We supply robot arms to builders of machine-tending and packing cells, who bolt them into their own machines. We want a six-axis collaborative robot arm for them, driven from our existing control box.

1. Volume: 1,500 arms a year.
2. Payload 5 kg at the tool face. Reach 922 mm, from the shoulder axis to the last joint's axis.
3. Every joint reaches 180°/s and turns through at least 280° in all.
4. The tool returns to a taught point within ±0.05 mm.
5. Mass at most 25 kg, so that one fitter can lift it into place.
6. It works beside people without a fence, to ISO 10218-1 and ISO/TS 15066: it stops on contact, can be led by hand from a button at the tool, and shows its state there by a light.
7. If power fails while it stands outstretched with full load, the tool sinks by no more than 100 mm. A fitter can free a joint without power.
8. Supply is 48 V DC, with 260 W in a typical cycle. Our box passes 12 A continuously and 30 A for 2 s.
9. The machine frame has four M8 threads on a 132 mm circle, and two 8 mm pins on the same circle, midway between threads. Tools fit ISO 9409-1-50-4-M6 and plug into an eight-pin M12 socket with 24 V at 1.5 A.
10. Used indoors, with dust and splashes: IP54. No cable runs outside the arm.
11. A failed joint can be changed on site without scrapping a link.
12. Factory cost at most €4,500, without the control box.
13. The maker has turning, milling, sheet cutting, welding, printing, assembly and test. Outside suppliers offer sand, pressure, gravity and investment castings, forgings, extrusions, stampings, plastic and rubber mouldings, coatings, circuit boards, gears and motors.

## Design

**What the shoulder has to lift**

The shoulder sets the size of everything, so I start there. I split the reach into a 425 mm upper arm, a 395 mm forearm and 102 mm between the last two joints: 922 mm. The tool face stands 100 mm off the last joint's centre, so in the worst pose it is √(102² + 100²) = 143 mm from wrist 1 and 963 mm from the shoulder. The payload alone asks 49 N × 0.963 m = 47 N m there. The links' own weight adds about 64 by my mass list, 111 N m in all. The elbow bears about 47 N m and wrist 1 about 9.

The loads fall into two groups, which suggests two joint sizes. Six large joints would add about 3 kg for each wrist joint, 31 kg in all, and overload the shoulder. A small joint at the elbow has a quarter of the torque needed. A middle size for the elbow would save mass, but needs its own castings, moulds and boards for 1,500 joints a year. The cost limit decides: three large joints, three small, and 4,500 of each a year.

**Folding past itself**

With both arm tubes in one plane, their sides (87 and 77 mm across) would touch near the elbow, about 66 mm from its axis, with atan(43.5/66) + atan(38.5/66) = 64° between them. That allows ±116°, 232° in all, against the 280° asked. So the upper arm stands 141 mm beside the base axis and the forearm returns into the base's plane. The tubes then pass with 141 − 43.5 − 38.5 = 59 mm between them, and the elbow turns ±160°. The other joints have 350°.

**One joint, two sizes**

The cables must run inside, so each joint is hollow. A planetary gearbox with 3 arcminutes of play would let the tool wander 0.8 mm at full reach. I take strain-wave reducers of 100:1 with a crossed-roller bearing built in, size 25 and size 14. At 180°/s the motors turn at 3,000 rpm.

The large motor gives 1.9 N m at 15.6 A. At its drive's 14.5 A and 65% efficiency, the joint gives 1.77 × 100 × 0.65 = 115 N m continuously, and 150 at peak. The small joint gives 11 and 28. The large reducer may carry 140 N m on average, the small one 11.

Each motor sits in an aluminium cup whose skirt reaches past the reducer into the housing's bore, on thermal paste, so the heat has a short way out. One magnetic ring on the rotor and one on the output are read by a single board. At 19 bits, a step of the output is 0.011 mm at full reach. Torque sensors in six joints would feel contact better, but they press on the cost limit; I sense contact from motor current.

**Stopping without power**

A bought friction brake would hold without sinking, but costs more than a laser-cut star and a solenoid. When power goes, a spring pushes a pin between the star's four teeth. From a standstill the rotor turns at most 90° first, 0.9° at the joint. A rigid stop would break the reducer, so the star slips between a lining and an acetal bush: 125 N × (0.4 + 0.2) × 25 mm = 1.9 N m. That holds at least 160 N m at the joint and, with gear friction, puts at most 330 on a reducer that bears 369 in an emergency. With the cap off, a pull on the solenoid's knob frees the joint.

**Housings and links**

Each housing is a barrel with a side branch of the same width: 116 mm in the large size, 77 in the small. Behind the branch's 12 mm mounting plate the room opens to 108 mm, while the plate's bore is 76. No steel core can be drawn out of that. Pressure die casting won't take a sand core, and sand moulds leave a rougher skin and need thicker walls than my 3 mm. So the housings, like the elbow, are A356, gravity die-cast round sand cores, heat-treated, machined and painted. The base is gravity die-cast too, and machined all over.

The large joints' mounting rings have twelve M4 screws on a 101 mm circle. At 3.9 kN each and a friction of 0.15 they hold 12 × 3,900 × 0.15 × 0.0505 = 355 N m, just above the brake's 330. At a friction of 0.12 they would slip, and so would the reducers' flanges, which are screwed to the housings in the same way. So all these faces need friction shims, which aren't in the model yet, and a slip test before release.

A cast upper arm would need a long die and core. I use extruded 6061-T6 tube, turned at the ends: 87 × 3.5 mm for the upper arm, 77 × 3.5 for the forearm. Epoxy joins them to 25 mm spigots. The forearm's bond at the elbow is the smaller one that meets a 330 N m stop: 330,000 / (π × 35.5² × 25) = 3.3 MPa, where structural epoxy bears some 20 on aluminium at room temperature. Pins hold both tubes while it cures, with screws at every end but the elbow's. Silicone bands cover the upper arm's screws.

The caps are moulded PC-ABS. Their screws pull on steel sleeves, so the plastic bears only the gasket's push and the orange silicone gasket gets a fixed squeeze. A PTFE ring on an O-ring closes each turning gap.

The tool end is a ring and a flange, with a translucent silicone ring between them that is both gasket and lamp cover. The button and the M12 socket enter from the side. The flange's screws share the standard's 63 mm pilot diameter, so their heads notch its rim in eight places.

**Wires through six turning joints**

Supply, earth, a data pair and two stop lines run from drive to drive through 14 mm bores in the large joints and 9 mm in the small. Seven separate sections have plugs that pass these bores. Six of them cross a joint and are gripped well clear of it, so that 100 to 275 mm of fine-stranded wire takes the twist. Either stop line drops every brake without a microcontroller. Reducers, motors, bearings, solenoids, encoder rings and connectors are bought.

**Building it, and getting a joint out again**

Each module is built and run on the bench, from reducer to drive board. The arm then goes up from the base: the module's output is screwed down through notches in the reducer's flange, module and housing slide together, and the housing's screws go in from the cap side. Their heads lie outside the drive board, so the board stays on. Wires, gaskets and caps follow. Service reverses this: support the arm, take off the cap, free the wires, undo the housing's screws, and part housing and module. No bond is opened.

**Against the brief**

- Reach: met. Payload: missed as yet. The shoulder's motor has 115 N m against 111 with the load's centre at the tool face, too little to count on until its efficiency and its heat in the closed joint are measured; if they fall short, it needs a stronger motor. A brake stop also overloads two output bearings; the sum is to be worked out again with the stronger ones below. Wrist 1 has only 2 N m spare, so a full load may sit about 50 mm further out.
- Speed: met by each joint, 3,000 / 100 = 30 rpm. Three large joints at full speed and rated torque would take over 30 A, so the controller's planner shares the current among them. Outstretched, lifting has 39 N m left for acceleration, and needs most of a second to full speed.
- Travel: met, 320° at the elbow, 350° elsewhere.
- Repeatability: to be tested.
- Mass: 22 kg as drawn, which leaves 3 for the stronger bearings and any stronger motor or torque sensors.
- Work beside people: button and light are there; contact forces are to be tested. ISO 10218-1 isn't shown: its safety functions need performance level d in category 3. The button's single contact can't give that and must become an enabling device; for the contact stop and speed limit I have to work out two channels. Gear friction hides light touches from the motor current. If a caught hand or arm bears more than ISO/TS 15066 allows, the joints must get torque sensors before release; I have yet to work out their cost, room and weight, for which the shoulder has only 4 N m left. No sensor softens the first blow, and at 180°/s the outstretched tool moves at π × 0.963 = 3 m/s, so for work beside people I limit its speed in the controller to one that passes the test.
- Sinking: to be tested. Shoulder, elbow and wrist 1 sink 26 mm before their pins catch, and slipping clutches could bring that to about 66 without help from gear friction.
- Release by hand: met, but four cap screws come out first. The arm must be propped or slung before the knob is pulled, because a freed shoulder drops it.
- Supply: 48 V met; the 260 W cycle, 5.4 A of the box's 12, is to be tested, as is the planner's hold on peaks of 30 A for 2 s.
- Frame, tool face and tool socket: met.
- IP54: to be tested. No outside cables: met.
- Joint change on site: met.
- Cost: not costed; that takes suppliers' quotes, first for reducers and motors. Two joint sizes, the pin brake and sensing by current serve it.

Two weak spots remain in the gearing. The large reducer's life rating is 87 N m and the small one's 7.8, below the worst-pose loads of 111 and 9, so cells that work outstretched all day will wear them sooner. Life falls with the cube of the load, to (87/111)³ = 48% and (7.8/9)³ = 65%; this stays open until the buyer names such a cell's cycle and I work out the hours. And a shoulder brake stop of 330 N m tilts the base joint's bearing beyond its permitted 258; a base stop does much the same to the shoulder's. Before release both joints need stronger output bearings, which the model doesn't have. I have still to work out their size and the room, mass and money they take, and then to test them in such a stop. If the elbow takes them too, to keep to two joint sizes, each kilogram there asks 9.81 × 0.425 = 4.2 N m more of the shoulder, so its load must be worked out again before they are chosen.

design.py (build123d, millimetres) builds the pieces and their assembly, and ends with product, the parts list, where each made piece names the folder of its shop programs. Its other words: bodies: what moves as one, the first standing still; joins: how the copies of a body hold; joints: a tree, each at 0 in the pose drawn; stops: copies that meet at the end of a range; couples: gears, screws, belts and cables; order: each copy with the way it comes from, and how far; show: about six seconds of the product at work; stands: false if it is held, hung or bolted down; mounted: what a wall, door or bench holds; carries: the load of its use; yearly: how many are made in a year; spec: the ratings, loads, sizes and flows of such a product; drives: what moves each axis; tools: tool points with their payload; harnesses: wires and cables with their ends, holds and runs, cut to length. Part 1 of 3:

FILE: design.py
"""Six-axis collaborative arm: 5 kg payload, 922 mm reach, three large and three small joint modules."""
from collections import namedtuple
from math import cos, pi, radians, sin, tan
from types import SimpleNamespace

from build123d import *


# ---------------------------------------------------------------- axes
SHOULDER_HEIGHT = 152
UPPER_ARM = 425
FOREARM = 395
SPACER = 28  # between wrist 1 and wrist 2, on top of the modules' own 102
FLANGE_OFFSET = 100
Joint = namedtuple("Joint", "name angle low high")  # the controller's angle as drawn, and its limits
JOINTS = [Joint("base", 2, -175, 175), Joint("shoulder", -127, -265, 85), Joint("elbow", 92, -160, 160),
          Joint("wrist 1", -57, -265, 85), Joint("wrist 2", -66, -175, 175), Joint("wrist 3", -22.5, -175, 175)]
BASE_ZERO = -45  # where the base's zero mark points

# ---------------------------------------------------------------- the two sizes of joint
LARGE = SimpleNamespace(
    name="Large", d=116, front=75, reach=66, top=61, crown=80, cap_pcd=107, cap_m=3, cap_boss=9,
    m=4, n=12, pcd=101, pilot=76, dowel=4, rim=7, mount_screw=14, ledge=8, housing_screw=16, out_m=5, output_screw=14,
    gear=25, gear_d=110, gear_flange=9, notch=12, body=90, depth=27.5, out_z=21, out_d=76, out_pcd=62, out_thread=8, in_thread=4.5,
    hollow=29, in_d=42, in_pcd=35.5, in_m=3, in_screw=35, cup_d=92, cup_pcd=74, cup_m=3, cup_floor=3, cup_screw=8, cup_sunk=True,
    stator=85, stack=18, winding=5.5, bare_rim=2.2, air_d=63, rotor_bore=51, lead=2,
    bearing=(25, 37, 7), steady=(17, 26, 5), tube_bore=14, shaft_bore=19, wave=(36.6, 31, 0.4, 1.7, 2.7), carrier=11,
    star=2, tooth=(8, 1.5), brake_r=35, clutch=(56, 44, 0.4, 2, 3.5), clutch_newtons=125, washer=0.5, bush_relief=0.2, hub_flange=1.3,
    can=(20, 24), neck=(12, 14), solenoid_m=8, pin=5, plunger=(8, 14), stroke=2.8, knob_top=44.5, pin_newtons=(3.5, 7), carrier_rim=4.7,
    encoder_d=56, pole_pairs=64, post_r=35, board_d=90, board_flat=42, board_notch=22, bundle=4.8, earth_r=37, lug_turns=(180, 270),
    motor_torque=1.9, motor_amps=15.6, rated_amps=14.5, motor_rpm=3000, gear_rated=87, gear_average=140, peak=150)
SMALL = SimpleNamespace(
    name="Small", d=77, front=56, reach=46, top=41, crown=60, cap_pcd=69, cap_m=2.5, cap_boss=8,
    m=3, n=8, pcd=63, pilot=44, dowel=3, rim=5, mount_screw=12, ledge=6, housing_screw=12, out_m=3, output_screw=8,
    gear=14, gear_d=70, gear_flange=7, notch=11, body=54, depth=15, out_z=19, out_d=45, out_pcd=34, out_thread=4.5, in_thread=6,
    hollow=14, in_d=27, in_pcd=22, in_m=2, in_screw=25, cup_d=56, cup_pcd=42, cup_m=2.5, cup_floor=2, cup_screw=6, cup_sunk=False,
    stator=50, stack=8, winding=4, bare_rim=1.6, air_d=35, rotor_bore=26, lead=1.4,
    bearing=(15, 24, 5), steady=(12, 18, 4), tube_bore=9, shaft_bore=12.6, wave=(23.6, 19.6, 0.3, 1.3, 2.2), carrier=8,
    star=1.2, tooth=(4, 0.5), brake_r=20.5, clutch=(33, 28.6, 0.25, 1.2, 1.9), clutch_newtons=21, washer=0.3, bush_relief=0, hub_flange=1,
    can=(11, 12), neck=(11, 0), solenoid_m=6, pin=3, plunger=(5, 5), stroke=2, knob_top=30, pin_newtons=(0.7, 1.5), carrier_rim=0,
    encoder_d=29, pole_pairs=32, post_r=20.5, board_d=56, board_flat=25, board_notch=5.6, bundle=3.2, earth_r=22, lug_turns=(215, 85),
    motor_torque=0.25, motor_amps=3.4, rated_amps=2.3, motor_rpm=5000, gear_rated=7.8, gear_average=11, peak=28)
SIZES = [LARGE] * 3 + [SMALL] * 3
RATIO, EFFICIENCY = 100, 0.65

WALL, BRANCH_WALL, CORE_FILLET = 3, 4, 1.5
PLATE = 12  # the cast plate behind each mounting face
SEAM = 0.6
CROTCH = 2  # how far the blend runs up the barrel beyond the branch
NECK = 3
MARK = (2, 2.5, 0.6)  # zero marks: width, length, depth
LEAD_IN = 0.5
EDGE_BREAK = 0.3  # on the rims of the castings' milled faces
PLAY = 0.04  # of a pilot, on its diameter
TIGHT, FLOAT = 0.01, 0.02  # of a bearing's pressed ring and of its sliding one, on their diameters
BOND = 0.06  # of a bonded seat, on its diameter
PILOT = 3  # length of each pilot
RECESS = 2  # the reducer's output sits this deep in its flange
INPUT_END = 6
BACK_FACE = 1  # taken off the cored ledge, for the heads of the housing's screws
SKIRT, PASTE = 0.5, 0.05  # the motor cup's skirt stands out by the one, and sits in the housing on the other of thermal paste
WEB = 1.5  # a thin flange or shoulder, and the groove of a grommet
DOWEL_LENGTH, DOWEL_OUT = 8, 3
PIN_TIGHT, PIN_PLAY, PIN_CLOSE = 0.02, 0.1, 0.02  # a pin is pressed in one piece, and free or a close fit in the other
TIP_ROOM = 0.5  # under a screw's tip in the reducer's threads
BRAKE_PLATE, LINING, BUSH = 1, 0.5, 0.8  # the slip clutch's steel plate, its lining, and the wall of the star's bush
BUSH_SHORT = 0.3  # the bush's sleeve ends so far above the lining
SPRING_BITE = 0.1
CROSS_PIN, CROSS_PIN_AT, TUBE_SCREW = 4, 15, 10
SEAL_CORD, SEAL_FITTED, GLIDE = 1.5, 1.2, 3  # O-rings of 50 Shore, squeezed 20%
SEAL_SPRING = 0.5  # a joint's O-ring is so much larger than its rebate, and springs into it
RING, RING_SQUEEZE, RING_PROUD = 3.5, 0.8, 0.2
CAP_WALL, CAP_DRAFT, CAP_CHAMFER = 2.2, 1, (4.5, 3)
CAP_SCREW, CAP_SCREW_GRIP, CAP_BOSS_LENGTH = 20, 5.5, 12
SLEEVE_WALL, SLEEVE_SUNK, SLEEVE_SEAT, SLEEVE_TIGHT, SLEEVE_SLIT = 0.4, 1, 2.5, 0.08, 0.5  # a cap screw's compression limiter
BOARD, POST, POST_M, BOARD_SCREW = 1.6, 6, 2.5, 6
POST_AF, POST_TAPPED = {2.5: 5, 3: 5.5}, 8
DRIVE_POST = 8  # leaves 2 mm between the sockets' solder tails and the output's encoder ring
LUG = 0.8  # an earth wire's ring terminal, under its screw
PILLAR_M, EARTH_POST, EARTH_AT = 3, 25, -24  # each joint's earth post stands on the carrier, clear of both boards
EARTH_SCREWS = {3: (8, 5.6, 1), 4: (10, 7.2, 1.2)}  # length, and the outside and section of the captive lock washer
TIE_SLOT, TIE_BRIDGE, TIE_SLANT = (4, 1.6), 2, 40  # for a cable tie at the drive board's edge
LEAD_OUT = 3  # the motor's leads stand so far above the bearing carrier
MAGNET, MAGNET_GAP = 2.5, 1.4
SOLENOID_PITCH, PIN_SHANK, PIN_ROD, STAR_TEETH = 0.75, 4, 3, 4
STEM, KNOB_D, KNOB_H = 2, 5, 3  # the brake's hand release
RIM_SCREW_M, RIM_SCREW = 2.5, 8
BRANCH_CLOCK, SPACER_CLOCK = -22.5, 15  # screw rings
PITCH = {2: 0.4, 2.5: 0.45, 3: 0.5, 4: 0.7, 5: 0.8, 6: 1}
CLEAR = {2: 2.2, 2.5: 2.9, 3: 3.4, 4: 4.5, 5: 5.5, 8: 9}
HEAD = {2: 3.8, 2.5: 4.5, 3: 5.5, 4: 7, 5: 8.5}
KEY = {2: 1.5, 2.5: 2, 3: 2.5, 4: 3, 5: 4}
DRILL_POINT = 140

for j in (LARGE, SMALL):  # heights along the joint's axis: 0 at the branch, + toward the cap
    j.r = j.d / 2
    j.mouth = SEAM - j.front
    j.face = j.rim - RECESS - j.front
    j.seat = j.face + j.out_z
    j.back = j.seat + j.depth
    j.input = j.back + INPUT_END
    j.iron = j.back + j.cup_floor + (0 if j.cup_sunk else j.cup_m) + 2 + j.winding
    j.star_z = j.iron + j.stack + j.winding + 1
    j.plate_z = j.star_z - LINING - BRAKE_PLATE
    j.bush_length = j.star + j.bush_relief + BUSH
    j.spring_z = j.star_z + j.bush_length + j.washer
    j.shaft_seat = j.input - j.in_thread + TIP_ROOM + j.in_screw
    j.output_seat = j.face + j.out_thread - TIP_ROOM - j.output_screw
    j.hub_r = (j.in_pcd + HEAD[j.in_m]) / 2 + 1.2
    j.bush_r = j.hub_r + 0.1 + BUSH
    j.carrier_z = j.spring_z + j.clutch[3] + j.hub_flange + 0.7
    j.deck = j.carrier_z + j.carrier
    j.encoder_z = j.deck + POST
    j.drive_z = j.encoder_z + BOARD + DRIVE_POST
    j.motor_ring_z = j.encoder_z - MAGNET_GAP - MAGNET
    j.output_ring_z = j.encoder_z + BOARD + MAGNET_GAP
    j.motor_ring_bore, j.output_ring_bore, j.tube_d = j.bearing[0] - 0.5, j.steady[0] - 1, j.steady[0] + 1
    j.web_z = WEB - PILOT - j.front
    j.lead_r = j.stator / 2 - j.bare_rim - j.lead / 2 - 0.2
    j.seal_bore = j.gear_d + 0.5
    j.sleeve = j.cap_m + 0.2 + 2 * SLEEVE_WALL
    j.can_top = j.neck[1] + j.can[1]
    j.plunger_z = max(j.neck[1], PIN_SHANK)
    j.cap_seat = j.top - CAP_SCREW_GRIP + CAP_SCREW
    j.rated = min(round(j.motor_torque * j.rated_amps / j.motor_amps * RATIO * EFFICIENCY), j.gear_average)  # at the drive's current without end
    j.notch_y = j.board_flat - 4.5
    j.tie_x = j.board_flat - TIE_BRIDGE - TIE_SLOT[1] / 2

# The drive boards' sockets: supply J1 (by the axis) and J2 (by the branch), motor J3, brake J4, encoders J5, CAN and stop lines J6 (axis) and J7 (branch),
# winding thermistor J8, and on the large board the wrist's fused supply J9
LARGE.sockets = {"J1": (17, 0), "J2": (27, 0), "J3": (-33, 0), "J4": (17, -32), "J5": (0, 33.5), "J6": (10, 13), "J7": (34, 11), "J8": (-34, 14), "J9": (7, -15)}
SMALL.sockets = {"J1": (12.75, 4.5), "J2": (12.75, -3.5), "J3": (-20, 0), "J4": (-7, -21), "J5": (0, 16.5), "J6": (4.25, 10.25), "J7": (7.5, -19.5), "J8": (-20.5, 8.5)}

# ---------------------------------------------------------------- base, links and tool end
FOOT_D, FOOT_H, CONE_TOP, BASE_TOP_D = 149, 11, 65, 115
BASE_H = SHOULDER_HEIGHT - LARGE.front
FOOT_PCD, POCKET_FLOOR, POCKET_R = 132, 18, 8.25  # four M8 floor bolts on ISO 7089 washers
POCKET_WALL = FOOT_PCD / 2 * cos(pi / 4) - POCKET_R
FOOT_DOWEL = 8
BASE_BORE, COVER_D, COVER_T, COVER_SUNK, COVER_PCD = 102, 120, 1.5, 5, 113
COVER_SCREWS, COVER_SEAL = 8, 104
INLET_Z, INLET_Y, INLET_M, INLET_PITCH, INLET_D, INLET_TAIL = 30, 64, 20, 1.5, 25, 16
EARTH_PCD, EARTH_M = 88, 4
BRIDGE_POST, BRIDGE_PCD, BRIDGE_WIDTH, BRIDGE_END = 20, 86, 24, 9  # the bridge that grips the bus in the foot
UPPER_D = 87
UPPER_BORE, UPPER_SEAT, SPIGOT, FLANGE_BORE = 80, 81, 25, 68
UPPER_SPAN = UPPER_ARM - 2 * LARGE.reach
BAND_STRAIGHT, BAND_LENGTH = 11, 24
BAND_FREE = 0.978  # the band's bores, before it is stretched on
FORE_BORE, FORE_SEAT = 70, 71
PLUG_SCREWS = (-135, -45, 45)  # flush, from the cross pin round the forearm's wrist end
TIE_MOUNT = (12, 8, 3.5)  # length, width, height
ELBOW_REACH = LARGE.reach
FORE_LENGTH = FOREARM - ELBOW_REACH - SMALL.reach
ELBOW_ROWS = [  # each section: (x, z) on the outside of the bend, (x, z) in its crook, width, wall
    ((-58, 66), (58, 66), 116, None), ((-58, 54), (57, 54), 115, 4.5), ((-55, 36), (55.5, 48), 112, 4), ((-47, 14), (54, 44), 105, 4),
    ((-31, -7), (53.5, 41), 97, 4), ((-10, -24), (55, 39.5), 89, 4), ((15, -34), (58, 38.7), 82, 4), ((42, -38), (62, 38.5), 78, 4.5),
    ((66, -38.5), (66, 38.5), 77, 7)]
TOOL_RING, LIGHT_RING, TOOL_D, TOOL_SEAT, TOOL_ROOM, TOOL_FLOOR = 8, 4, 75, 70, 57, 12
TOOL_LENGTH = FLANGE_OFFSET - SMALL.front
TOOL_SPIGOT = TOOL_RING + LIGHT_RING + PILOT
ISO_PILOT, ISO_RECESS, ISO_STEP, ISO_PCD, ISO_M = 63, 31.5, 6, 50, 6  # ISO 9409-1-50-4-M6
TOOL_SCREW, TOOL_SCREW_SEAT = 25, 34
TOOL_DOWEL, TOOL_DOWEL_AT = 2.5, 188.5
TOOL_POST, TOOL_POST_AT, TOOL_POST_R = 10, 45, 25  # the earth post, beside the board
WINDOW, WINDOW_FLOOR, TOOL_BOARD_PCD = 10, 8.5, 50.4
TOOL_PLUGS = {"supply": (90, 12), "tool": (180, 13), "button": (0, 11), "CAN": (120, 16)}  # angle and radius on the board
BUTTON_AT, SOCKET_AT, PORT_Z, PORT_M, PORT_D = 22.5, 112.5, -24.5, 12, 15
BUTTON_SEAT, BUTTON_TAIL, BUTTON_PITCH, SOCKET_SEAT, SOCKET_TAIL, SOCKET_PITCH = 36, 18, 0.75, 34.5, 13, 1

UP = (Align.CENTER, Align.CENTER, Align.MIN)
DOWN = (Align.CENTER, Align.CENTER, Align.MAX)
FLIP = Rot(180, 0, 0)
Holes = namedtuple("Holes", "kind d depth places through pitch", defaults=(False, None))  # kind: drill, tap, ream, counterbore or countersink


# ---------------------------------------------------------------- sketches and patterns
def ring_of(count, pcd, z, start=0, down=False):
    """Places on a bolt circle; each one's z points out of the face."""
    return [Rot(0, 0, start + 360 / count * k) * Pos(pcd / 2, 0, z) * (FLIP if down else Pos()) for k in range(count)]


def radial(angles, radius, z):
    return [Rot(0, 0, a) * Pos(radius, 0, z) * Rot(0, 90, 0) for a in angles]


def chamfered(corners):
    """An outline of (r, z) points; a third number chamfers that corner."""
    points = []
    for k, corner in enumerate(corners):
        here = Vector(corner[:2])
        ends = [corners[k - 1], corners[(k + 1) % len(corners)]] if len(corner) > 2 else []
        points += [tuple(here + (Vector(end[:2]) - here).normalized() * corner[2])[:2] for end in ends] or [corner]
    return points


def half_section(corners):
    with BuildSketch(Plane.XZ) as section:
        with BuildLine():
            Polyline(chamfered(corners), close=True)
        make_face()
    return section.sketch


def pitch_of(holes):
    return holes.pitch or PITCH[holes.d]


def pilot_hole(holes):
    """Diameter and depth of the drill that goes before a tap or reamer."""
    if holes.kind == "tap":
        return round(holes.d - pitch_of(holes) + 0.01, 1), holes.depth + 1.6 * pitch_of(holes)
    return round(holes.d - 0.2, 1), holes.depth + 0.6


def hole_tools(groups):
    """The solids that these holes take out of a piece."""
    tools = []
    for holes in groups:
        r = holes.d / 2
        corners = [(0, 0), (r, 0), (r, -holes.depth), (0, -holes.depth)]
        if holes.kind == "countersink":
            corners = [(0, LEAD_IN), (r + LEAD_IN, LEAD_IN), (0, -r)]
        elif holes.kind in ("tap", "ream") and not holes.through:
            d, depth = pilot_hole(holes)
            corners[3:] = [(d / 2, -holes.depth), (d / 2, -depth), (0, -depth - d / 2 / tan(radians(DRILL_POINT / 2)))]
        tool = Solid.revolve(half_section(corners).face(), 360, Axis.Z)
        tools += [place * tool for place in holes.places]
    return tools


def mount_holes(j, at, depth=None):
    """The face that carries a joint or a link: a ring of threads and a dowel hole."""
    thread = depth or j.mount_screw - j.rim + 1.6 * PITCH[j.m]
    return [Holes("tap", j.m, thread, [at * p for p in ring_of(j.n, j.pcd, 0)], bool(depth)),
            Holes("ream", j.dowel - PIN_TIGHT, DOWEL_LENGTH - DOWEL_OUT, [at * dowel_place(j, 0)])]


def dowel_place(j, z):
    return ring_of(1, j.pcd, z, 120 / j.n)[0]


def dowel_socket(j, z):
    return Holes("ream", j.dowel + PIN_PLAY, DOWEL_OUT + 0.5, [dowel_place(j, z) * FLIP])


def zero_marks(count, d, z, start=0, down=False, at=Pos()):
    width, length, depth = MARK
    return Holes("counterbore", width, length, [at * p for p in ring_of(count, d + width - 2 * depth, z, start, down)])


def branch(j, clock=BRANCH_CLOCK):
    """The side face of a housing; z points out of it."""
    return Pos(j.reach, 0, 0) * Rot(0, 90, 0) * Rot(0, 0, clock)


def cap_screw_places(j, z):
    return ring_of(4, j.cap_pcd, z, 45)


def housing_screw_places(j, z):
    return ring_of(j.n, j.pcd, z, 45 + 180 / j.n)


def post_places(j, z):
    return ring_of(4, 2 * j.post_r, z, 45)


def earth_place(j, z):
    return ring_of(1, 2 * j.earth_r, z, EARTH_AT)[0]


def earth_lugs(j):
    """The terminals of the wires from the axis and from the branch lie face to face on the post; each one's wire leaves along its x."""
    return [earth_place(j, j.deck + EARTH_POST + n * LUG) * Rot(0, 0, turn - EARTH_AT) for n, turn in enumerate(j.lug_turns)]


def earth_notch(radius, angle):
    """What a board leaves free round an earth post."""
    with BuildSketch() as notch:
        with Locations(Rot(0, 0, angle) * Pos(radius + 10, 0)):
            SlotCenterToCenter(20, POST_AF[PILLAR_M] + 1.7)
    return notch.sketch


def tube_screw_holes(m, places):
    return [Holes("drill", CLEAR[m], 4, places, True), Holes("countersink", 2.24 * m, 0, places)]


def rim_screw_places(j, radius):
    return radial(range(20, 360, 90), radius, j.carrier_z + 3)


def lead_places(j, z):
    """The three phases, then the sleeve with the thermistor's two wires."""
    return [Rot(0, 0, 180 + k * (j.lead + 2) / j.lead_r * 180 / pi) * Pos(j.lead_r, 0, z) for k in (-1, 0, 1, -2)]


def solenoid_place(j):
    return Pos(0, -j.brake_r, j.deck)


# ---------------------------------------------------------------- housings, caps and rings
def tee(j, stock=0):
    """A barrel with a side branch of its own width, blended all round; stock lengthens its three ends."""
    count, steps = 48, 8
    rows = [[] for _ in range(steps + 1)]
    for k in range(count):
        turn = 2 * pi * k / count - pi / 2
        swing = radians(86) * cos(turn)
        normal = Vector(cos(swing), sin(swing), 0)
        foot = normal * j.r + Vector(0, 0, (j.r + CROTCH) * sin(turn))
        rim = Vector(0, foot.Y, foot.Z).normalized() * j.r + Vector(j.reach - NECK, 0, 0)
        knee = Vector(max((j.r - rim.Y * normal.Y) / normal.X, foot.X + (rim.X - foot.X) * cos(turn) ** 2 / 4), rim.Y, rim.Z)
        for i, row in enumerate(rows):
            u = i / steps
            row.append(foot * (1 - u) ** 2 + knee * 2 * u * (1 - u) + rim * u * u)
    loops = [Wire([Edge.make_spline(row, periodic=True, parameters=list(range(count + 1)))]) for row in rows]
    barrel = Solid.make_cylinder(j.r, j.top - j.mouth + 2 * stock, Plane((0, 0, j.mouth - stock), (-1, 0, 0), (0, 0, 1)))
    wall = barrel.faces().filter_by(GeomType.CYLINDER)[0].make_holes([loops[0]])
    out = Vector(NECK + stock, 0, 0)
    faces = [wall, *barrel.faces().filter_by(GeomType.PLANE), *Shell.make_loft(loops).faces(), *Shell.extrude(loops[-1], out).faces(), Face(loops[-1].translate(out))]
    return Solid(Shell(faces)).fix()


def housing_room(j, stock=1):
    """The cored room above the ledge"""
    floor = j.seat + j.ledge + BACK_FACE
    with BuildPart() as side:
        with BuildSketch(Plane.YZ):
            Circle(j.r - BRANCH_WALL)
        extrude(amount=j.reach - PLATE)
        fillet(side.edges().sort_by(Axis.X)[-1], CORE_FILLET)
        split(bisect_by=Plane.XY.offset(floor + 2 * CORE_FILLET))
    with BuildPart() as room:
        with Locations((0, 0, floor)):
            Cylinder(j.r - WALL, j.top + stock - floor, align=UP)
        fillet(room.edges().sort_by(Axis.Z)[0], CORE_FILLET)
        add(side.part)
        with Locations(cap_screw_places(j, j.top - CAP_BOSS_LENGTH)):
            Cylinder(j.cap_boss / 2, CAP_BOSS_LENGTH + stock, align=UP, mode=Mode.SUBTRACT)
    return room.part


def housing_bore(j):
    """Seal rebate, the reducer's pilot and seat, the motor cup's seat in the ledge, and the ledge's back, faced for the screws' heads"""
    seal, pilot, ledge, heads = j.gear_d / 2 + SEAL_CORD + 0.25, j.gear_d / 2 + PLAY / 2, j.cup_d / 2 + SKIRT + PASTE, (j.pcd + HEAD[j.m]) / 2 + 0.5
    floor, back = GLIDE + SEAL_FITTED - j.front, j.seat + j.ledge
    return [(0, j.mouth), (seal + 0.25, j.mouth), (seal, j.mouth + 0.45), (seal, floor), (pilot, floor, 0.3), (pilot, j.seat), (ledge, j.seat, LEAD_IN), (ledge, back),
            (heads, back), (heads, back + j.m), (0, back + j.m)]


def pilot_bore(j):
    r = j.pilot / 2
    return [(0, 0), (r + LEAD_IN, 0), (r, -LEAD_IN), (r, -PLATE), (0, -PLATE)]


def edge_break(r):
    """What is taken off the rim of a round face; z points out of it."""
    return Solid.revolve(half_section([(r - EDGE_BREAK - 1, 1), (r + 0.5, 1), (r + 0.5, -EDGE_BREAK - 0.5)]).face(), 360, Axis.Z)


def housing_holes(j):
    return [Holes("drill", CLEAR[j.m], j.ledge, [p * FLIP for p in housing_screw_places(j, j.seat)], True),
            Holes("counterbore", j.sleeve + 0.3, SLEEVE_SUNK, cap_screw_places(j, j.top)),
            Holes("tap", j.cap_m, CAP_SCREW_GRIP + 1.5, cap_screw_places(j, j.top)),
            *mount_holes(j, branch(j)),
            zero_marks(4, j.d, j.mouth, down=True), zero_marks(4, j.d, 0, at=branch(j, 0))]


def make_housing(j):
    with BuildPart() as housing:
        add(tee(j))
        add(housing_room(j), mode=Mode.SUBTRACT)
        revolve(half_section(housing_bore(j)), mode=Mode.SUBTRACT)
        revolve(branch(j) * half_section(pilot_bore(j)), Axis.X, mode=Mode.SUBTRACT)
        add([face * edge_break(j.r) for face in (Pos(0, 0, j.mouth) * FLIP, Pos(0, 0, j.top), branch(j))], mode=Mode.SUBTRACT)
        add(hole_tools(housing_holes(j)), mode=Mode.SUBTRACT)
    return housing.part


def cap_outline(j, inset=0):
    rim, (wide, high) = j.top + RING, CAP_CHAMFER
    r, crown = j.r - inset, j.crown - inset
    wide, high = wide - 0.7 * inset, high - 0.5 * inset
    edge = r - (crown - high - rim) * tan(radians(CAP_DRAFT))
    return [(0, rim), (r, rim), (edge, crown - high), (edge - wide, crown), (0, crown)]


def make_cap(j):
    rim, draft = j.top + RING, tan(radians(CAP_DRAFT))
    pocket, seat, lead = HEAD[j.cap_m] / 2 + 0.25, (j.sleeve - SLEEVE_TIGHT) / 2, j.cap_seat - SLEEVE_SEAT - rim
    with BuildPart() as room:
        revolve(half_section(cap_outline(j, CAP_WALL)))
        fillet(room.edges().filter_by(GeomType.CIRCLE).sort_by(Axis.Z)[1:], CAP_WALL / 2)
        with Locations(cap_screw_places(j, rim)):
            Cone(j.cap_boss / 2 - 0.7, j.cap_boss / 2 - 0.7 + (j.crown - rim) * draft, j.crown - rim, align=UP, mode=Mode.SUBTRACT)
    with BuildPart() as cap:
        revolve(half_section(cap_outline(j)))
        add(room.part, mode=Mode.SUBTRACT)
        with Locations(cap_screw_places(j, rim)):  # seats for the sleeves
            Cylinder(seat, j.cap_seat - rim, align=UP, mode=Mode.SUBTRACT)
            Cone(seat + lead * draft, seat, lead, align=UP, mode=Mode.SUBTRACT)
        with Locations(cap_screw_places(j, j.cap_seat)):
            Cone(pocket, pocket + (j.crown - j.cap_seat) * draft, j.crown - j.cap_seat, align=UP, mode=Mode.SUBTRACT)
    return cap.part


def make_orange_ring(j):
    """The cap's gasket, at its free thickness."""
    with BuildPart() as ring:
        with BuildSketch(Plane.XY.offset(j.top - RING_SQUEEZE / 2)):
            Circle(j.r + RING_PROUD)
            Circle(j.r - WALL, mode=Mode.SUBTRACT)
            with Locations(cap_screw_places(j, 0)):  # ears round the sleeves
                Circle(j.cap_boss / 2 - 0.2)
                Circle(j.sleeve / 2 + 0.1, mode=Mode.SUBTRACT)
        extrude(amount=RING + RING_SQUEEZE)
    return ring.part


def glide_ring_outline(j):
    inner, outer = j.seal_bore / 2, j.seal_bore / 2 + SEAL_CORD + 0.04
    return [(inner, -j.front), (outer, -j.front), (outer, GLIDE - j.front, 0.2), (inner, GLIDE - j.front)]


def make_glide_ring(j):
    """Seals the joint's gap; an O-ring behind it presses it on the next link. Both go into the housing's rebate on the bench: the O-ring springs against
    the bore, and on the unsqueezed cord 1.45 mm of the ring's light press keeps them there. They then pass the reducer with 0.25 to spare"""
    with BuildPart() as ring:
        revolve(half_section(glide_ring_outline(j)))
    return ring.part


# ---------------------------------------------------------------- the joint module
def output_flange_outline(j):
    low, high, pilot, rim = -j.front - PILOT, j.rim - j.front, (j.pilot - PLAY) / 2, j.gear_d / 2 - 0.3
    recess, socket, eye = (j.out_d + PLAY) / 2, j.tube_d / 2, j.tube_bore / 2
    return [(eye, low, 1), (pilot, low, LEAD_IN), (pilot, -j.front), (rim, -j.front, 0.3), (rim, high, LEAD_IN), (recess, high, LEAD_IN),
            (recess, j.face), (socket, j.face, 0.3), (socket, j.web_z), (eye, j.web_z)]


def output_screw_places(j, z):
    return ring_of(j.n, j.out_pcd, z, down=True)


def output_dowel_place(j, z):
    return ring_of(1, j.out_pcd, z, 180 / j.n, down=True)[0]


def output_flange_holes(j):
    return [Holes("drill", CLEAR[j.m], j.rim, ring_of(j.n, j.pcd, -j.front, down=True), True),
            Holes("counterbore", HEAD[j.out_m] + 0.5, j.output_seat + j.front + PILOT, output_screw_places(j, -j.front - PILOT)),
            Holes("drill", CLEAR[j.out_m], j.face - j.output_seat, output_screw_places(j, j.output_seat), True),
            Holes("ream", j.dowel - PIN_TIGHT, j.face + j.front + PILOT, [output_dowel_place(j, -j.front - PILOT)], True),
            Holes("ream", j.dowel + PIN_PLAY, j.rim, [dowel_place(j, -j.front) * FLIP], True)]


def make_output_flange(j):
    with BuildPart() as flange:
        revolve(half_section(output_flange_outline(j)))
        add(hole_tools(output_flange_holes(j)), mode=Mode.SUBTRACT)
    return flange.part


def cable_tube_outline(j):
    bore, root, seat, ring = j.tube_bore / 2, (j.tube_d - PLAY) / 2, (j.steady[0] - FLOAT) / 2, (j.output_ring_bore - BOND) / 2
    past, end = j.input + j.steady[2] + 1, j.output_ring_z + MAGNET
    return [(bore, j.web_z, 0.3), (root, j.web_z, LEAD_IN), (root, j.input - 1), (seat, j.input - 1), (seat, past), (seat - 0.15, past + 1),
            (seat - 0.15, j.output_ring_z), (ring, j.output_ring_z), (ring, end, 0.3), (bore, end, 0.3)]


def make_cable_tube(j):
    """Turns with the output: it shields the wires from the rotor and carries the output's encoder ring. It slides into its bearing by hand and floats
    there; only the outer ring, which spins, is pressed."""
    with BuildPart() as tube:
        revolve(half_section(cable_tube_outline(j)))
    return tube.part


def rotor_shaft_outline(j):
    low, end, rotor = j.input - 2.5, j.motor_ring_z + MAGNET, (j.rotor_bore - BOND) / 2
    pilot, collar, journal, ring = (j.in_d + 0.02) / 2, j.rotor_bore / 2 + 2, (j.bearing[0] + TIGHT) / 2, (j.motor_ring_bore - BOND) / 2
    bore, steady, floor = j.shaft_bore / 2, (j.steady[1] - TIGHT) / 2, j.input + j.steady[2]
    return [(pilot, low, 0.3), (collar, low, 0.3), (collar, j.iron - 2), (rotor, j.iron - 2), (rotor, j.plate_z, 0.3), (journal + 1.2, j.plate_z),
            (journal + 1.2, j.carrier_z, 0.3), (journal, j.carrier_z), (journal, j.motor_ring_z), (ring, j.motor_ring_z), (ring, end, 0.3), (bore, end),
            (bore, floor + 0.5), (steady - 1, floor + 0.5), (steady - 1, floor), (steady, floor), (steady, j.input, 0.3), (pilot, j.input)]


def rotor_shaft_holes(j):
    return [Holes("drill", CLEAR[j.in_m], j.plate_z - j.input, ring_of(6, j.in_pcd, j.input, down=True), True)]


def make_rotor_shaft(j):
    """The tube bearing's outer ring is pressed in with a retaining compound for 175 C (Loctite 648), which holds it when the warm aluminium grows away from it."""
    with BuildPart() as shaft:
        revolve(half_section(rotor_shaft_outline(j)))
        add(hole_tools(rotor_shaft_holes(j)), mode=Mode.SUBTRACT)
    return shaft.part


def make_brake_star(j):
    """Without power the solenoid's pin drops between two of its four teeth, and the star slips, dry, between its lining (friction 0.4) and its bush (0.2).
    Large: 125 N x 0.6 x 25 mm = 1.9 N m; small: 21 N x 0.6 x 15.5 mm = 0.2 N m; each is tried on the bench to +-15%. So it holds 160 (17) N m at the
    joint without the gear's friction, and with it puts 330 (35) N m at most on a reducer that bears 369 (54) in an emergency."""
    width, past = j.tooth  # a tooth reaches so far past the pin's middle
    with BuildPart() as star:
        with BuildSketch():
            Circle(j.clutch[0] / 2 + 1)
            for angle in range(180 // STAR_TEETH, 180, 360 // STAR_TEETH):
                RectangleRounded(2 * (j.brake_r + past), width, 0.3, rotation=angle)
            fillet([corner for corner in vertices() if Vector(corner).length < j.clutch[0] / 2 + 1.1], width / 4)
            Circle(j.bush_r + 0.1, mode=Mode.SUBTRACT)
        extrude(amount=j.star)
    return star.part


def make_brake_bush(j):
    """Keeps the star's bore off the hub and its face off the spring's washer. The large one's wide flange has a rounded root, sunk clear of the star's edge.
    The sleeve is shorter than the star is thick, so the spring's whole force passes through the star, also on a worn lining."""
    bore, rim, top, floor = j.bush_r - BUSH, j.clutch[0] / 2, j.bush_length, j.star + j.bush_relief
    relief = [(j.bush_r + 0.6, floor), (j.bush_r + 1.2, j.star)] if j.bush_relief else []
    with BuildPart() as bush:
        revolve(half_section([(bore, BUSH_SHORT), (j.bush_r, BUSH_SHORT, 0.2), (j.bush_r, floor), *relief, (rim, j.star), (rim, top), (bore, top)]))
        if relief:
            for corner, radius in (((j.bush_r, 0, floor), BUSH / 2), ((bore, 0, top), 1.5 * BUSH)):
                fillet(min(bush.edges().filter_by(GeomType.CIRCLE), key=lambda edge: edge.distance_to(corner)), radius)
    return bush.part


def make_flat_ring(d, bore, thickness):
    with BuildPart() as ring:
        with BuildSketch():
            Circle(d / 2)
            Circle(bore / 2, mode=Mode.SUBTRACT)
        extrude(amount=thickness)
    return ring.part


def make_brake_washer(j):
    """Spreads the wave spring's crests over the bush."""
    return make_flat_ring(*j.clutch[:2], j.washer)


def make_brake_lining(j):
    return make_flat_ring(*j.clutch[:2], LINING)


def make_friction_plate(j):
    with BuildPart() as plate:
        with BuildSketch():
            Circle(j.clutch[0] / 2)
            Circle(j.bearing[0] / 2 + 1.35, mode=Mode.SUBTRACT)
            for angle in (0, 60, 120):  # slots for the shaft's six screws
                SlotCenterToCenter(j.in_pcd, CLEAR[j.in_m] + 0.2, rotation=angle, mode=Mode.SUBTRACT)
        extrude(amount=BRAKE_PLATE)
    return plate.part


def brake_hub_outline(j):
    bore, well, rim = j.bearing[0] / 2 + 1.25, j.hub_r - 1, j.clutch[0] / 2 + 0.2
    foot, under = j.plate_z + BRAKE_PLATE, j.spring_z + j.clutch[3]
    return [(bore, foot, 0.3), (j.hub_r, foot, 0.3), (j.hub_r, under), (rim, under), (rim, under + j.hub_flange), (well, under + j.hub_flange),
            (well, j.shaft_seat), (bore, j.shaft_seat)]


def brake_hub_holes(j):
    foot = j.plate_z + BRAKE_PLATE
    return [Holes("drill", CLEAR[j.in_m], j.shaft_seat - foot, ring_of(6, j.in_pcd, foot, down=True), True)]


def make_brake_hub(j):
    """Screwed down solid on the friction plate; it carries the star's bush, and its flange backs the spring."""
    with BuildPart() as hub:
        revolve(half_section(brake_hub_outline(j)))
        add(hole_tools(brake_hub_holes(j)), mode=Mode.SUBTRACT)
    return hub.part


def motor_cup_outline(j):
    low, step, high, floor = j.seat + 0.5, j.back - PILOT, j.deck - WEB, j.back + j.cup_floor
    pilot, outer, seat, eye = (j.body + 0.02) / 2, j.cup_d / 2, (j.stator + BOND) / 2, j.rotor_bore / 2 + 3
    room, free, skirt = j.stator / 2 - j.bare_rim + 0.9, j.body / 2 + 0.1, outer + SKIRT
    return [(free, low, 0.3), (skirt, low, 0.3), (skirt, floor), (outer, floor + 2), (outer, high, 0.3), (seat, high, LEAD_IN), (seat, j.iron), (room, j.iron),
            (room, floor), (eye, floor), (eye, j.back), (pilot, j.back), (pilot, step), (free, step - 0.5)]


def cup_screw_places(j, z):
    return ring_of(4, j.cup_pcd, z)


def motor_cup_holes(j):
    floor = cup_screw_places(j, j.back + j.cup_floor)
    sunk = [Holes("countersink", 2.24 * j.cup_m, 0, floor)] if j.cup_sunk else []
    return [Holes("drill", CLEAR[j.cup_m], j.cup_floor, floor, True), *sunk, *tube_screw_holes(RIM_SCREW_M, rim_screw_places(j, j.cup_d / 2))]


def make_motor_cup(j):
    """The stator's sleeve. Its skirt reaches past the reducer into the housing's bore and takes the motor's heat there: 0.6 K/W in the large joint, 0.9 in the small."""
    with BuildPart() as cup:
        revolve(half_section(motor_cup_outline(j)))
        add(hole_tools(motor_cup_holes(j)), mode=Mode.SUBTRACT)
    return cup.part


def carrier_outline(j):
    """In the large joint a rim reaches down round the clutch, and backs the solenoid's nose right up to the star."""
    seat, pilot, outer, eye = j.bearing[1] / 2 + 0.01, j.stator / 2 + 0.01, j.cup_d / 2, j.wave[1] / 2 - 0.3
    floor, low, well = j.carrier_z + j.bearing[2] + j.wave[3], j.carrier_z - j.carrier_rim, j.clutch[0] / 2 + 1
    rim = [(well, j.carrier_z), (well, low, 0.3)] if j.carrier_rim else []
    return [(seat, j.carrier_z, LEAD_IN), *rim, (pilot, low, LEAD_IN), (pilot, j.deck - WEB), (outer, j.deck - WEB), (outer, j.deck, LEAD_IN),
            (eye, j.deck), (eye, floor), (seat, floor)]


def carrier_holes(j):
    thick = j.carrier + j.carrier_rim
    below = lambda places: [place * Pos(0, 0, -thick) * FLIP for place in places]
    posts = [Holes("tap", m, POST + 1, places) if j.carrier_rim else Holes("tap", m, thick, below(places), True)
             for m, places in ((POST_M, post_places(j, j.deck)), (PILLAR_M, [earth_place(j, j.deck)]))]
    return [*posts, Holes("tap", j.solenoid_m, thick, below([solenoid_place(j)]), True, SOLENOID_PITCH),
            Holes("drill", j.lead + 1, thick, below(lead_places(j, j.deck)), True),
            Holes("tap", RIM_SCREW_M, 6, rim_screw_places(j, j.stator / 2 + 0.01))]


def make_bearing_carrier(j):
    with BuildPart() as carrier:
        revolve(half_section(carrier_outline(j)))
        add(hole_tools(carrier_holes(j)), mode=Mode.SUBTRACT)
    return carrier.part


def make_encoder_board(j):
    with BuildPart() as board:
        with BuildSketch():
            Circle(j.board_d / 2)
            Rectangle(2 * j.board_flat, j.board_d, mode=Mode.INTERSECT)
            Circle(j.steady[0] / 2 + 0.6, mode=Mode.SUBTRACT)
            with Locations((0, -j.brake_r - 10)):  # round the solenoid
                SlotCenterToCenter(20, j.neck[0] + 1.5, rotation=90, mode=Mode.SUBTRACT)
            with Locations((-j.lead_r - 7, 0)):  # round the motor's leads
                RectangleRounded(20, 4 * j.lead + 12, 2, mode=Mode.SUBTRACT)
            with Locations(post_places(j, 0)):
                Circle(POST_M / 2 + 0.1, mode=Mode.SUBTRACT)
            add(earth_notch(j.earth_r, EARTH_AT), mode=Mode.SUBTRACT)
        extrude(amount=BOARD)
    return board.part


def make_drive_board(j):
    with BuildPart() as board:
        with BuildSketch():
            Circle(j.board_d / 2)
            Rectangle(2 * j.board_flat, 2 * j.board_flat, mode=Mode.INTERSECT)
            Circle(j.tube_bore / 2, mode=Mode.SUBTRACT)
            with Locations((j.tie_x, 0)):
                SlotOverall(*TIE_SLOT, rotation=90, mode=Mode.SUBTRACT)
            with Locations((0, j.notch_y + 10)):  # the encoder's lead comes up here
                RectangleRounded(12, 20, 1, mode=Mode.SUBTRACT)
            with Locations((0, -j.brake_r - 10)):  # round the large solenoid's can, or the small one's leads and hand release
                SlotCenterToCenter(20, j.board_notch, rotation=90, mode=Mode.SUBTRACT)
            with Locations(post_places(j, 0)):
                Circle(POST_M / 2 + 0.1, mode=Mode.SUBTRACT)
            add(earth_notch(j.earth_r, EARTH_AT), mode=Mode.SUBTRACT)
        extrude(amount=BOARD)
    return board.part


# ---------------------------------------------------------------- base and links
BASE_MOUNT = Pos(0, 0, BASE_H)
INLET = Pos(0, INLET_Y, INLET_Z) * Rot(-90, 0, 0)
BRIDGE = Pos(0, 0, BASE_H - PLATE - BRIDGE_POST - WEB)


def base_outline():
    cover, bore, pilot = COVER_D / 2 + 0.3, BASE_BORE / 2, LARGE.pilot / 2
    seal, rebate = COVER_SEAL / 2 + SEAL_CORD + 0.1, COVER_SUNK + SEAL_FITTED
    return [(cover, 0, LEAD_IN), (FOOT_D / 2, 0, 1), (FOOT_D / 2, FOOT_H), (BASE_TOP_D / 2, CONE_TOP), (BASE_TOP_D / 2, BASE_H, 0.3),
            (pilot, BASE_H, LEAD_IN), (pilot, BASE_H - PLATE), (bore, BASE_H - PLATE, 2), (bore, rebate), (seal, rebate), (seal, COVER_SUNK), (cover, COVER_SUNK)]


def cover_screw_places(z):
    return ring_of(COVER_SCREWS, COVER_PCD, z, 22.5, down=True)


def earth_screw_places():
    return ring_of(2, EARTH_PCD, BASE_H - PLATE, 180, down=True)


def bridge_places(drop=0):
    return ring_of(2, BRIDGE_PCD, BASE_H - PLATE - drop, 90, down=True)


def base_holes():
    return [*mount_holes(LARGE, BASE_MOUNT), zero_marks(1, BASE_TOP_D, BASE_H, BASE_ZERO),
            Holes("drill", CLEAR[8], POCKET_FLOOR, ring_of(4, FOOT_PCD, 0, 45, down=True), True),
            Holes("ream", FOOT_DOWEL, 8, ring_of(2, FOOT_PCD, 0, down=True)),
            Holes("tap", 3, 6, cover_screw_places(COVER_SUNK)),
            Holes("tap", EARTH_M, PLATE, ring_of(2, EARTH_PCD, BASE_H, 180), True), Holes("tap", PILLAR_M, PLATE, ring_of(2, BRIDGE_PCD, BASE_H, 90), True),
            Holes("counterbore", INLET_D + 1, 10, [INLET * Pos(0, 0, 10)]), Holes("tap", INLET_M, 15, [INLET], True, INLET_PITCH)]


def make_base():
    with BuildPart() as base:
        revolve(half_section(base_outline()))
        with BuildSketch(Plane.XY.offset(POCKET_FLOOR)):
            with GridLocations(2 * POCKET_WALL + 40, 2 * POCKET_WALL + 40, 2, 2):
                RectangleRounded(40, 40, POCKET_R)
        extrude(amount=BASE_H, mode=Mode.SUBTRACT)
        add(hole_tools(base_holes()), mode=Mode.SUBTRACT)
    return base.part


def make_base_cover():
    """Closes the foot"""
    with BuildPart() as cover:
        with BuildSketch():
            Circle(COVER_D / 2)
            with Locations([p.position for p in cover_screw_places(0)]):
                Circle(CLEAR[3] / 2, mode=Mode.SUBTRACT)
        extrude(amount=COVER_T)
    return cover.part


def make_cable_bridge():
    """Hangs across the foot on two posts. Its grommet grips the bus on the axis, so the base joint's twist ends short of the socket"""
    with BuildPart() as bridge:
        with BuildSketch():
            SlotCenterToCenter(BRIDGE_PCD, BRIDGE_END, rotation=90)
            Circle(BRIDGE_WIDTH / 2)
            fillet([corner for corner in vertices() if abs(corner.Y) < BRIDGE_WIDTH and abs(corner.X) < BRIDGE_END], BRIDGE_END)
            Circle(LARGE.tube_bore / 2, mode=Mode.SUBTRACT)
            with GridLocations(0, BRIDGE_PCD, 1, 2):
                Circle(CLEAR[PILLAR_M] / 2, mode=Mode.SUBTRACT)
        extrude(amount=WEB)
    return bridge.part


def arm_flange_outline():
    j = LARGE
    bore, pilot, rim, spigot, end = FLANGE_BORE / 2, (j.pilot - PLAY) / 2, j.gear_d / 2, (UPPER_SEAT - 2 * BOND) / 2, j.rim + SPIGOT
    return [(bore, -PILOT, 1), (pilot, -PILOT, LEAD_IN), (pilot, 0), (rim, 0, LEAD_IN), (rim, j.rim, LEAD_IN), (spigot, j.rim),
            (spigot, end, 1), (spigot - 3, end), (bore, CROSS_PIN_AT + j.m)]


def arm_pin_places(radius):
    return radial((-BRANCH_CLOCK, 180 - BRANCH_CLOCK), radius, CROSS_PIN_AT)


def tube_screw_places(radius, z=CROSS_PIN_AT, start=-BRANCH_CLOCK):
    """Ten screws and the two pins share a ring of twelve places."""
    return radial([start + angle for angle in range(0, 360, 30) if angle % 180], radius, z)


def arm_flange_holes():
    j = LARGE
    return [Holes("drill", CLEAR[j.m], j.rim, ring_of(j.n, j.pcd, 0, down=True), True), dowel_socket(j, 0),
            Holes("ream", CROSS_PIN + PIN_PLAY, 7, arm_pin_places(UPPER_SEAT / 2), True), Holes("tap", j.m, 8, tube_screw_places(UPPER_SEAT / 2), True)]


def make_arm_flange():
    """Screwed to its housing first, with a straight driver. The tube is bonded on with epoxy (0.06 line, on bare faces: 2.6 MPa in a brake stop of 330 N m);
    pins and screws under the band clock it, hold it while it cures, earth it and back the bond. The arm comes off at the flange's own screws"""
    with BuildPart() as flange:
        revolve(half_section(arm_flange_outline()))
        add(hole_tools(arm_flange_holes()), mode=Mode.SUBTRACT)
    return flange.part


def tube_outline(d, bore, seat, length):
    deep = SPIGOT + 1
    return [(seat / 2, 0, LEAD_IN), (d / 2, 0, 0.4), (d / 2, length, 0.4), (seat / 2, length, LEAD_IN), (seat / 2, length - deep), (bore / 2, length - deep - 1),
            (bore / 2, deep + 1), (seat / 2, deep)]


UPPER_TUBE = (UPPER_D, UPPER_BORE, UPPER_SEAT, UPPER_SPAN - 2 * LARGE.rim)
FORE_TUBE = (SMALL.d, FORE_BORE, FORE_SEAT, FORE_LENGTH)


def upper_tube_holes():
    ends = (CROSS_PIN_AT - LARGE.rim, UPPER_TUBE[3] - CROSS_PIN_AT + LARGE.rim)
    return [Holes("ream", CROSS_PIN - PIN_TIGHT, 4, [p for z in ends for p in radial((0, 180), UPPER_D / 2, z)], True),
            *tube_screw_holes(LARGE.m, [p for z in ends for p in tube_screw_places(UPPER_D / 2, z, 0)])]


def make_upper_arm_tube():
    with BuildPart() as tube:
        revolve(half_section(tube_outline(*UPPER_TUBE)))
        add(hole_tools(upper_tube_holes()), mode=Mode.SUBTRACT)
    return tube.part


def band_outline():
    outer, flange, tube = LARGE.r, BAND_FREE * LARGE.gear_d / 2, BAND_FREE * UPPER_D / 2
    return [(flange, 0), (outer, 0), (outer, BAND_STRAIGHT + 1, 2), (UPPER_D / 2 + 2.5, BAND_LENGTH), (tube, BAND_LENGTH), (tube, BAND_LENGTH - 2),
            (flange, BAND_STRAIGHT)]


def make_band():
    """Stretched over the arm flange and its screws."""
    with BuildPart() as band:
        revolve(half_section(band_outline()))
    return band.part


ELBOW_MOUNT = Pos(0, 0, ELBOW_REACH) * Rot(0, 0, 180 / LARGE.n)
ELBOW_END = Pos(ELBOW_REACH, 0, 0) * Rot(0, 90, 0) * Rot(0, 0, 180)
ELBOW_BORE = SMALL.d - 2 * ELBOW_ROWS[-1][3]


def elbow_body(hollow=False):
    """The elbow's skin, or the room inside it."""
    sections = []
    for (x0, z0), (x1, z1), width, wall in ELBOW_ROWS[hollow:]:
        outer, crook, inset = Vector(x0, 0, z0), Vector(x1, 0, z1), wall if hollow else 0
        across = crook - outer
        plane = Plane((outer + crook) / 2, across, across.cross(Vector(0, 1, 0)))
        points = [plane.from_local_coords(((across.length / 2 - inset) * cos(k * pi / 12), (width / 2 - inset) * sin(k * pi / 12))) for k in range(24)]
        sections.append(Wire([Edge.make_spline(points, periodic=True, parameters=list(range(25)))]))
    return Solid.make_loft(sections)


def elbow_holes():
    return [*mount_holes(LARGE, ELBOW_MOUNT), zero_marks(1, LARGE.d, ELBOW_REACH, 180),
            Holes("ream", CROSS_PIN + PIN_PLAY, 5, [ELBOW_END * p for p in radial([0], FORE_SEAT / 2, CROSS_PIN_AT)], True)]


def make_elbow():
    bore, spigot = ELBOW_BORE / 2 + 0.5, (FORE_SEAT - 2 * BOND) / 2
    with BuildPart() as elbow:
        add(elbow_body())
        add(elbow_body(hollow=True), mode=Mode.SUBTRACT)
        revolve(ELBOW_END * half_section([(bore, 0), (spigot, 0), (spigot, SPIGOT, 1), (bore, SPIGOT)]), Axis.X)
        revolve(ELBOW_MOUNT * half_section(pilot_bore(LARGE)), mode=Mode.SUBTRACT)
        add([ELBOW_MOUNT * edge_break(LARGE.r), ELBOW_END * edge_break(SMALL.r)], mode=Mode.SUBTRACT)
        add(hole_tools(elbow_holes()), mode=Mode.SUBTRACT)
    return elbow.part


def fore_pin_places():
    return [p for z in (CROSS_PIN_AT, FORE_LENGTH - CROSS_PIN_AT) for p in radial([0], SMALL.r, z)]


def plug_screw_places(radius):
    return radial([angle - BRANCH_CLOCK for angle in PLUG_SCREWS], radius, CROSS_PIN_AT)


def fore_tube_holes():
    screws = radial([-angle for angle in PLUG_SCREWS], SMALL.r, FORE_LENGTH - CROSS_PIN_AT)
    return [Holes("ream", CROSS_PIN - PIN_TIGHT, 4, fore_pin_places(), True), *tube_screw_holes(SMALL.m, screws)]


def make_forearm_tube():
    with BuildPart() as tube:
        revolve(half_section(tube_outline(*FORE_TUBE)))
        add(hole_tools(fore_tube_holes()), mode=Mode.SUBTRACT)
    return tube.part

def fore_plug_outline():
    bore, pilot, spigot = SMALL.pilot / 2 - 3, (SMALL.pilot - PLAY) / 2, (FORE_SEAT - 2 * BOND) / 2
    return [(bore, -PILOT, 1), (pilot, -PILOT, LEAD_IN), (pilot, 0), (spigot, 0), (spigot, SPIGOT, LEAD_IN), (spigot - 8, SPIGOT), (spigot - 8, SMALL.rim),
            (bore, SMALL.rim, 1)]


def sunk_screw_holes(length):
    j = SMALL
    return [Holes("counterbore", HEAD[j.m] + 0.5, length - j.rim, ring_of(j.n, j.pcd, length)),
            Holes("drill", CLEAR[j.m], j.rim, ring_of(j.n, j.pcd, 0, down=True), True), dowel_socket(j, 0)]


def fore_plug_holes():
    return [*sunk_screw_holes(SPIGOT), Holes("ream", CROSS_PIN + PIN_PLAY, 9, radial([-BRANCH_CLOCK], FORE_SEAT / 2, CROSS_PIN_AT), True),
            Holes("tap", SMALL.m, 9, plug_screw_places(FORE_SEAT / 2), True)]


def make_forearm_plug():
    """Screwed to wrist 1's housing, and bonded into the forearm's tube with epoxy like the elbow (0.4 MPa in a brake stop of 35 N m); the pin and three
    screws hold it while it cures, and earth the tube. The joint's module still comes out through its housing's mouth"""
    with BuildPart() as plug:
        revolve(half_section(fore_plug_outline()))
        add(hole_tools(fore_plug_holes()), mode=Mode.SUBTRACT)
    return plug.part


SPACER_MOUNT = Pos(0, 0, SPACER) * Rot(0, 0, SPACER_CLOCK + 90)


def spacer_outline():
    pilot, r = SMALL.pilot / 2, SMALL.r
    return [(pilot - 3, -PILOT), (pilot - PLAY / 2, -PILOT, LEAD_IN), (pilot - PLAY / 2, 0), (r, 0, 0.3), (r, SPACER, 0.3), (pilot, SPACER, LEAD_IN),
            (pilot, PILOT), (pilot - 3, PILOT)]


def spacer_holes():
    return [*sunk_screw_holes(SPACER), *mount_holes(SMALL, SPACER_MOUNT), zero_marks(4, SMALL.d, SPACER, -BRANCH_CLOCK)]


def make_wrist_spacer():
    with BuildPart() as spacer:
        revolve(half_section(spacer_outline()))
        add(hole_tools(spacer_holes()), mode=Mode.SUBTRACT)
    return spacer.part


# ---------------------------------------------------------------- tool end
BUTTON, SOCKET = radial([BUTTON_AT], BUTTON_SEAT, PORT_Z)[0], radial([SOCKET_AT], SOCKET_SEAT, PORT_Z)[0]
TOOL_BOARD = Pos(0, 0, -TOOL_RING) * FLIP
TOOL_PIN = ring_of(1, SMALL.pcd, -TOOL_SPIGOT, TOOL_DOWEL_AT)[0]  # clocks the flange to the ring
TOOL_EARTH = ring_of(1, 2 * TOOL_POST_R, 0, TOOL_POST_AT)[0]  # the earth post's foot, in the board's frame
TOOL_LUG = TOOL_EARTH * Pos(0, 0, TOOL_POST) * Rot(0, 0, 130)
WINDOW_ANGLES = [BUTTON_AT + 45 * k for k in range(4)]


def tool_ring_outline():
    pilot, seat, room = SMALL.pilot / 2, (TOOL_SEAT - PLAY) / 2, TOOL_ROOM / 2
    return [(room, -TOOL_SPIGOT), (seat, -TOOL_SPIGOT, LEAD_IN), (seat, -TOOL_RING), (SMALL.r, -TOOL_RING, LEAD_IN), (SMALL.r, 0, 0.3), (pilot, 0, LEAD_IN),
            (pilot, -TOOL_RING, 0.3), (room, -TOOL_RING)]


def tool_board_screw_places(z):
    return ring_of(4, TOOL_BOARD_PCD, z, down=True)


def tool_ring_holes():
    return [*mount_holes(SMALL, Pos(), TOOL_SPIGOT), zero_marks(1, SMALL.d, 0, BUTTON_AT), Holes("tap", 2, 5.2, tool_board_screw_places(-TOOL_RING)),
            Holes("tap", PILLAR_M, TOOL_RING, [TOOL_BOARD * TOOL_EARTH], True), Holes("ream", TOOL_DOWEL - PIN_TIGHT, DOWEL_LENGTH - DOWEL_OUT, [TOOL_PIN * FLIP])]


def make_tool_ring():
    with BuildPart() as ring:
        revolve(half_section(tool_ring_outline()))
        with BuildSketch(Plane.XY.offset(-WINDOW_FLOOR)):  # the lamps shine out through these
            for angle in WINDOW_ANGLES:
                Rectangle(SMALL.d, WINDOW, rotation=angle)
        extrude(amount=-TOOL_SPIGOT, mode=Mode.SUBTRACT)
        add(hole_tools(tool_ring_holes()), mode=Mode.SUBTRACT)
    return ring.part


def make_light_ring():
    """Translucent, and the tool end's gasket too; at its free thickness."""
    with BuildPart() as ring:
        with BuildSketch(Plane.XY.offset(RING_SQUEEZE / 2 - TOOL_RING)):
            Circle(TOOL_D / 2)
            Circle(TOOL_SEAT / 2 + 0.1, mode=Mode.SUBTRACT)
        extrude(amount=-LIGHT_RING - RING_SQUEEZE)
    return ring.part


def tool_flange_outline():
    face, rim, floor = -TOOL_LENGTH, -TOOL_RING - LIGHT_RING, TOOL_FLOOR - TOOL_LENGTH
    return [(0, face + ISO_STEP), (ISO_RECESS / 2, face + ISO_STEP), (ISO_RECESS / 2, face, LEAD_IN), (ISO_PILOT / 2, face, LEAD_IN), (ISO_PILOT / 2, face + ISO_STEP),
            (TOOL_D / 2, face + ISO_STEP, 1), (TOOL_D / 2, rim, 0.3), (TOOL_SEAT / 2, rim, LEAD_IN), (TOOL_SEAT / 2, -TOOL_SPIGOT), (TOOL_ROOM / 2, -TOOL_SPIGOT),
            (TOOL_ROOM / 2, floor), (0, floor)]


def tool_screw_places(z):
    return ring_of(SMALL.n, SMALL.pcd, z, down=True)


def tool_flange_holes():
    return [Holes("counterbore", HEAD[3] + 0.5, TOOL_LENGTH - TOOL_SCREW_SEAT, tool_screw_places(-TOOL_LENGTH)),
            Holes("drill", CLEAR[3], TOOL_SCREW_SEAT - TOOL_SPIGOT, tool_screw_places(-TOOL_SCREW_SEAT), True),
            Holes("tap", ISO_M, 8, ring_of(4, ISO_PCD, -TOOL_LENGTH, BUTTON_AT + 45, down=True)),
            Holes("ream", ISO_M, 7, ring_of(1, ISO_PCD, -TOOL_LENGTH, BUTTON_AT, down=True)),
            Holes("ream", TOOL_DOWEL + PIN_CLOSE, DOWEL_OUT + 0.5, [TOOL_PIN]),
            Holes("counterbore", PORT_D, 4, [port * Pos(0, 0, 4) for port in (BUTTON, SOCKET)]),
            Holes("tap", PORT_M, 9, [BUTTON], True, BUTTON_PITCH), Holes("tap", PORT_M, 7.5, [SOCKET], True, SOCKET_PITCH)]


def make_tool_flange():
    with BuildPart() as flange:
        revolve(half_section(tool_flange_outline()))
        add(hole_tools(tool_flange_holes()), mode=Mode.SUBTRACT)
    return flange.part


def make_tool_board():
    """Carries the lamps and the tool's supply, inputs and outputs"""
    with BuildPart() as board:
        with BuildSketch():
            Circle(TOOL_ROOM / 2 - 0.5)
            Circle(SMALL.tube_bore / 2, mode=Mode.SUBTRACT)  # for the grommet that grips the bus
            add(earth_notch(TOOL_POST_R, TOOL_POST_AT), mode=Mode.SUBTRACT)
            with PolarLocations(TOOL_BOARD_PCD / 2, 4):
                Circle(CLEAR[2] / 2, mode=Mode.SUBTRACT)
        extrude(amount=BOARD)
    return board.part


# ---------------------------------------------------------------- bought units
def reducer_case_holes(j):
    return [Holes("tap", j.m, j.gear_flange, housing_screw_places(j, j.seat), True), Holes("tap", j.cup_m, 6, cup_screw_places(j, j.back), True)]


def make_reducer_case(j):
    """Circular spline and outer race; the output flange's screws pass through the notches of its flange."""
    r, teeth, race, eye, low = j.body / 2, j.gear * 1.27, j.out_d / 2 + 0.45, j.in_d / 2 + 0.45, j.face + RECESS + 1
    with BuildPart() as case:
        with BuildSketch(Plane.XY.offset(j.seat)):
            Circle(j.gear_d / 2)
        extrude(amount=-j.gear_flange)
        chamfer(case.edges().filter_by(GeomType.CIRCLE), LEAD_IN)
        with BuildSketch(Plane.XY.offset(j.seat)):
            Circle(r - 1)
            with PolarLocations(j.pcd / 2, j.n, 45):
                Rectangle(j.gear_d - j.body, j.notch)
        extrude(amount=-j.gear_flange, mode=Mode.SUBTRACT)
        revolve(half_section([(race, low), (r, low, 0.8), (r, j.back, 0.8), (eye, j.back), (eye, j.back - 3), (teeth + 0.3, j.back - 3), (teeth + 0.3, j.back - 11),
                              (teeth + 1.5, j.back - 11), (teeth + 1.5, j.seat - 2), (race, j.seat - 2)]))
        add(hole_tools(reducer_case_holes(j)), mode=Mode.SUBTRACT)
    return case.part


def reducer_output_holes(j):
    return [Holes("tap", j.out_m, j.out_thread, ring_of(j.n, j.out_pcd, j.face, down=True), True)]


def make_reducer_output(j):
    """Inner race of the crossed rollers, with the flexspline's cup."""
    r, teeth, eye = j.out_d / 2, j.gear * 1.27, j.hollow / 2 + 2.45
    with BuildPart() as output:
        revolve(half_section([(eye, j.face), (r, j.face, LEAD_IN), (r, j.seat - 2.3), (teeth, j.seat - 2.3), (teeth, j.back - 4), (teeth - 0.8, j.back - 4),
                              (teeth - 0.8, j.face + 10), (eye, j.face + 10)]))
        dowel = Holes("ream", j.dowel + PIN_PLAY, DOWEL_OUT + 0.5, [output_dowel_place(j, j.face)])
        add(hole_tools([*reducer_output_holes(j), dowel]), mode=Mode.SUBTRACT)
    return output.part


def reducer_input_holes(j):
    return [Holes("tap", j.in_m, j.in_thread, ring_of(6, j.in_pcd, j.input), True)]


def make_wave_generator(j):
    bore, cam, end = j.hollow / 2, j.gear * 1.27 - 1.1, j.in_d / 2
    with BuildPart() as shaft:
        revolve(half_section([(bore, j.face + 1), (bore + 2, j.face + 1), (bore + 2, j.back - 11), (cam, j.back - 11), (cam, j.back - 3.4), (end, j.back - 3.4),
                              (end, j.input, LEAD_IN), (bore, j.input, 1)]))
        add(hole_tools(reducer_input_holes(j)), mode=Mode.SUBTRACT)
    return shaft.part


def make_stator(j):
    with BuildPart() as stator:
        with BuildSketch(Plane.XY.offset(j.iron)):
            Circle(j.stator / 2)
            Circle(j.air_d / 2, mode=Mode.SUBTRACT)
            with PolarLocations(j.air_d / 2, 18):
                Rectangle(2.4, 1.2, mode=Mode.SUBTRACT)
        extrude(amount=j.stack)
        chamfer(stator.edges().filter_by(GeomType.CIRCLE).group_by(SortBy.RADIUS)[-1], 0.3)
    return stator.part
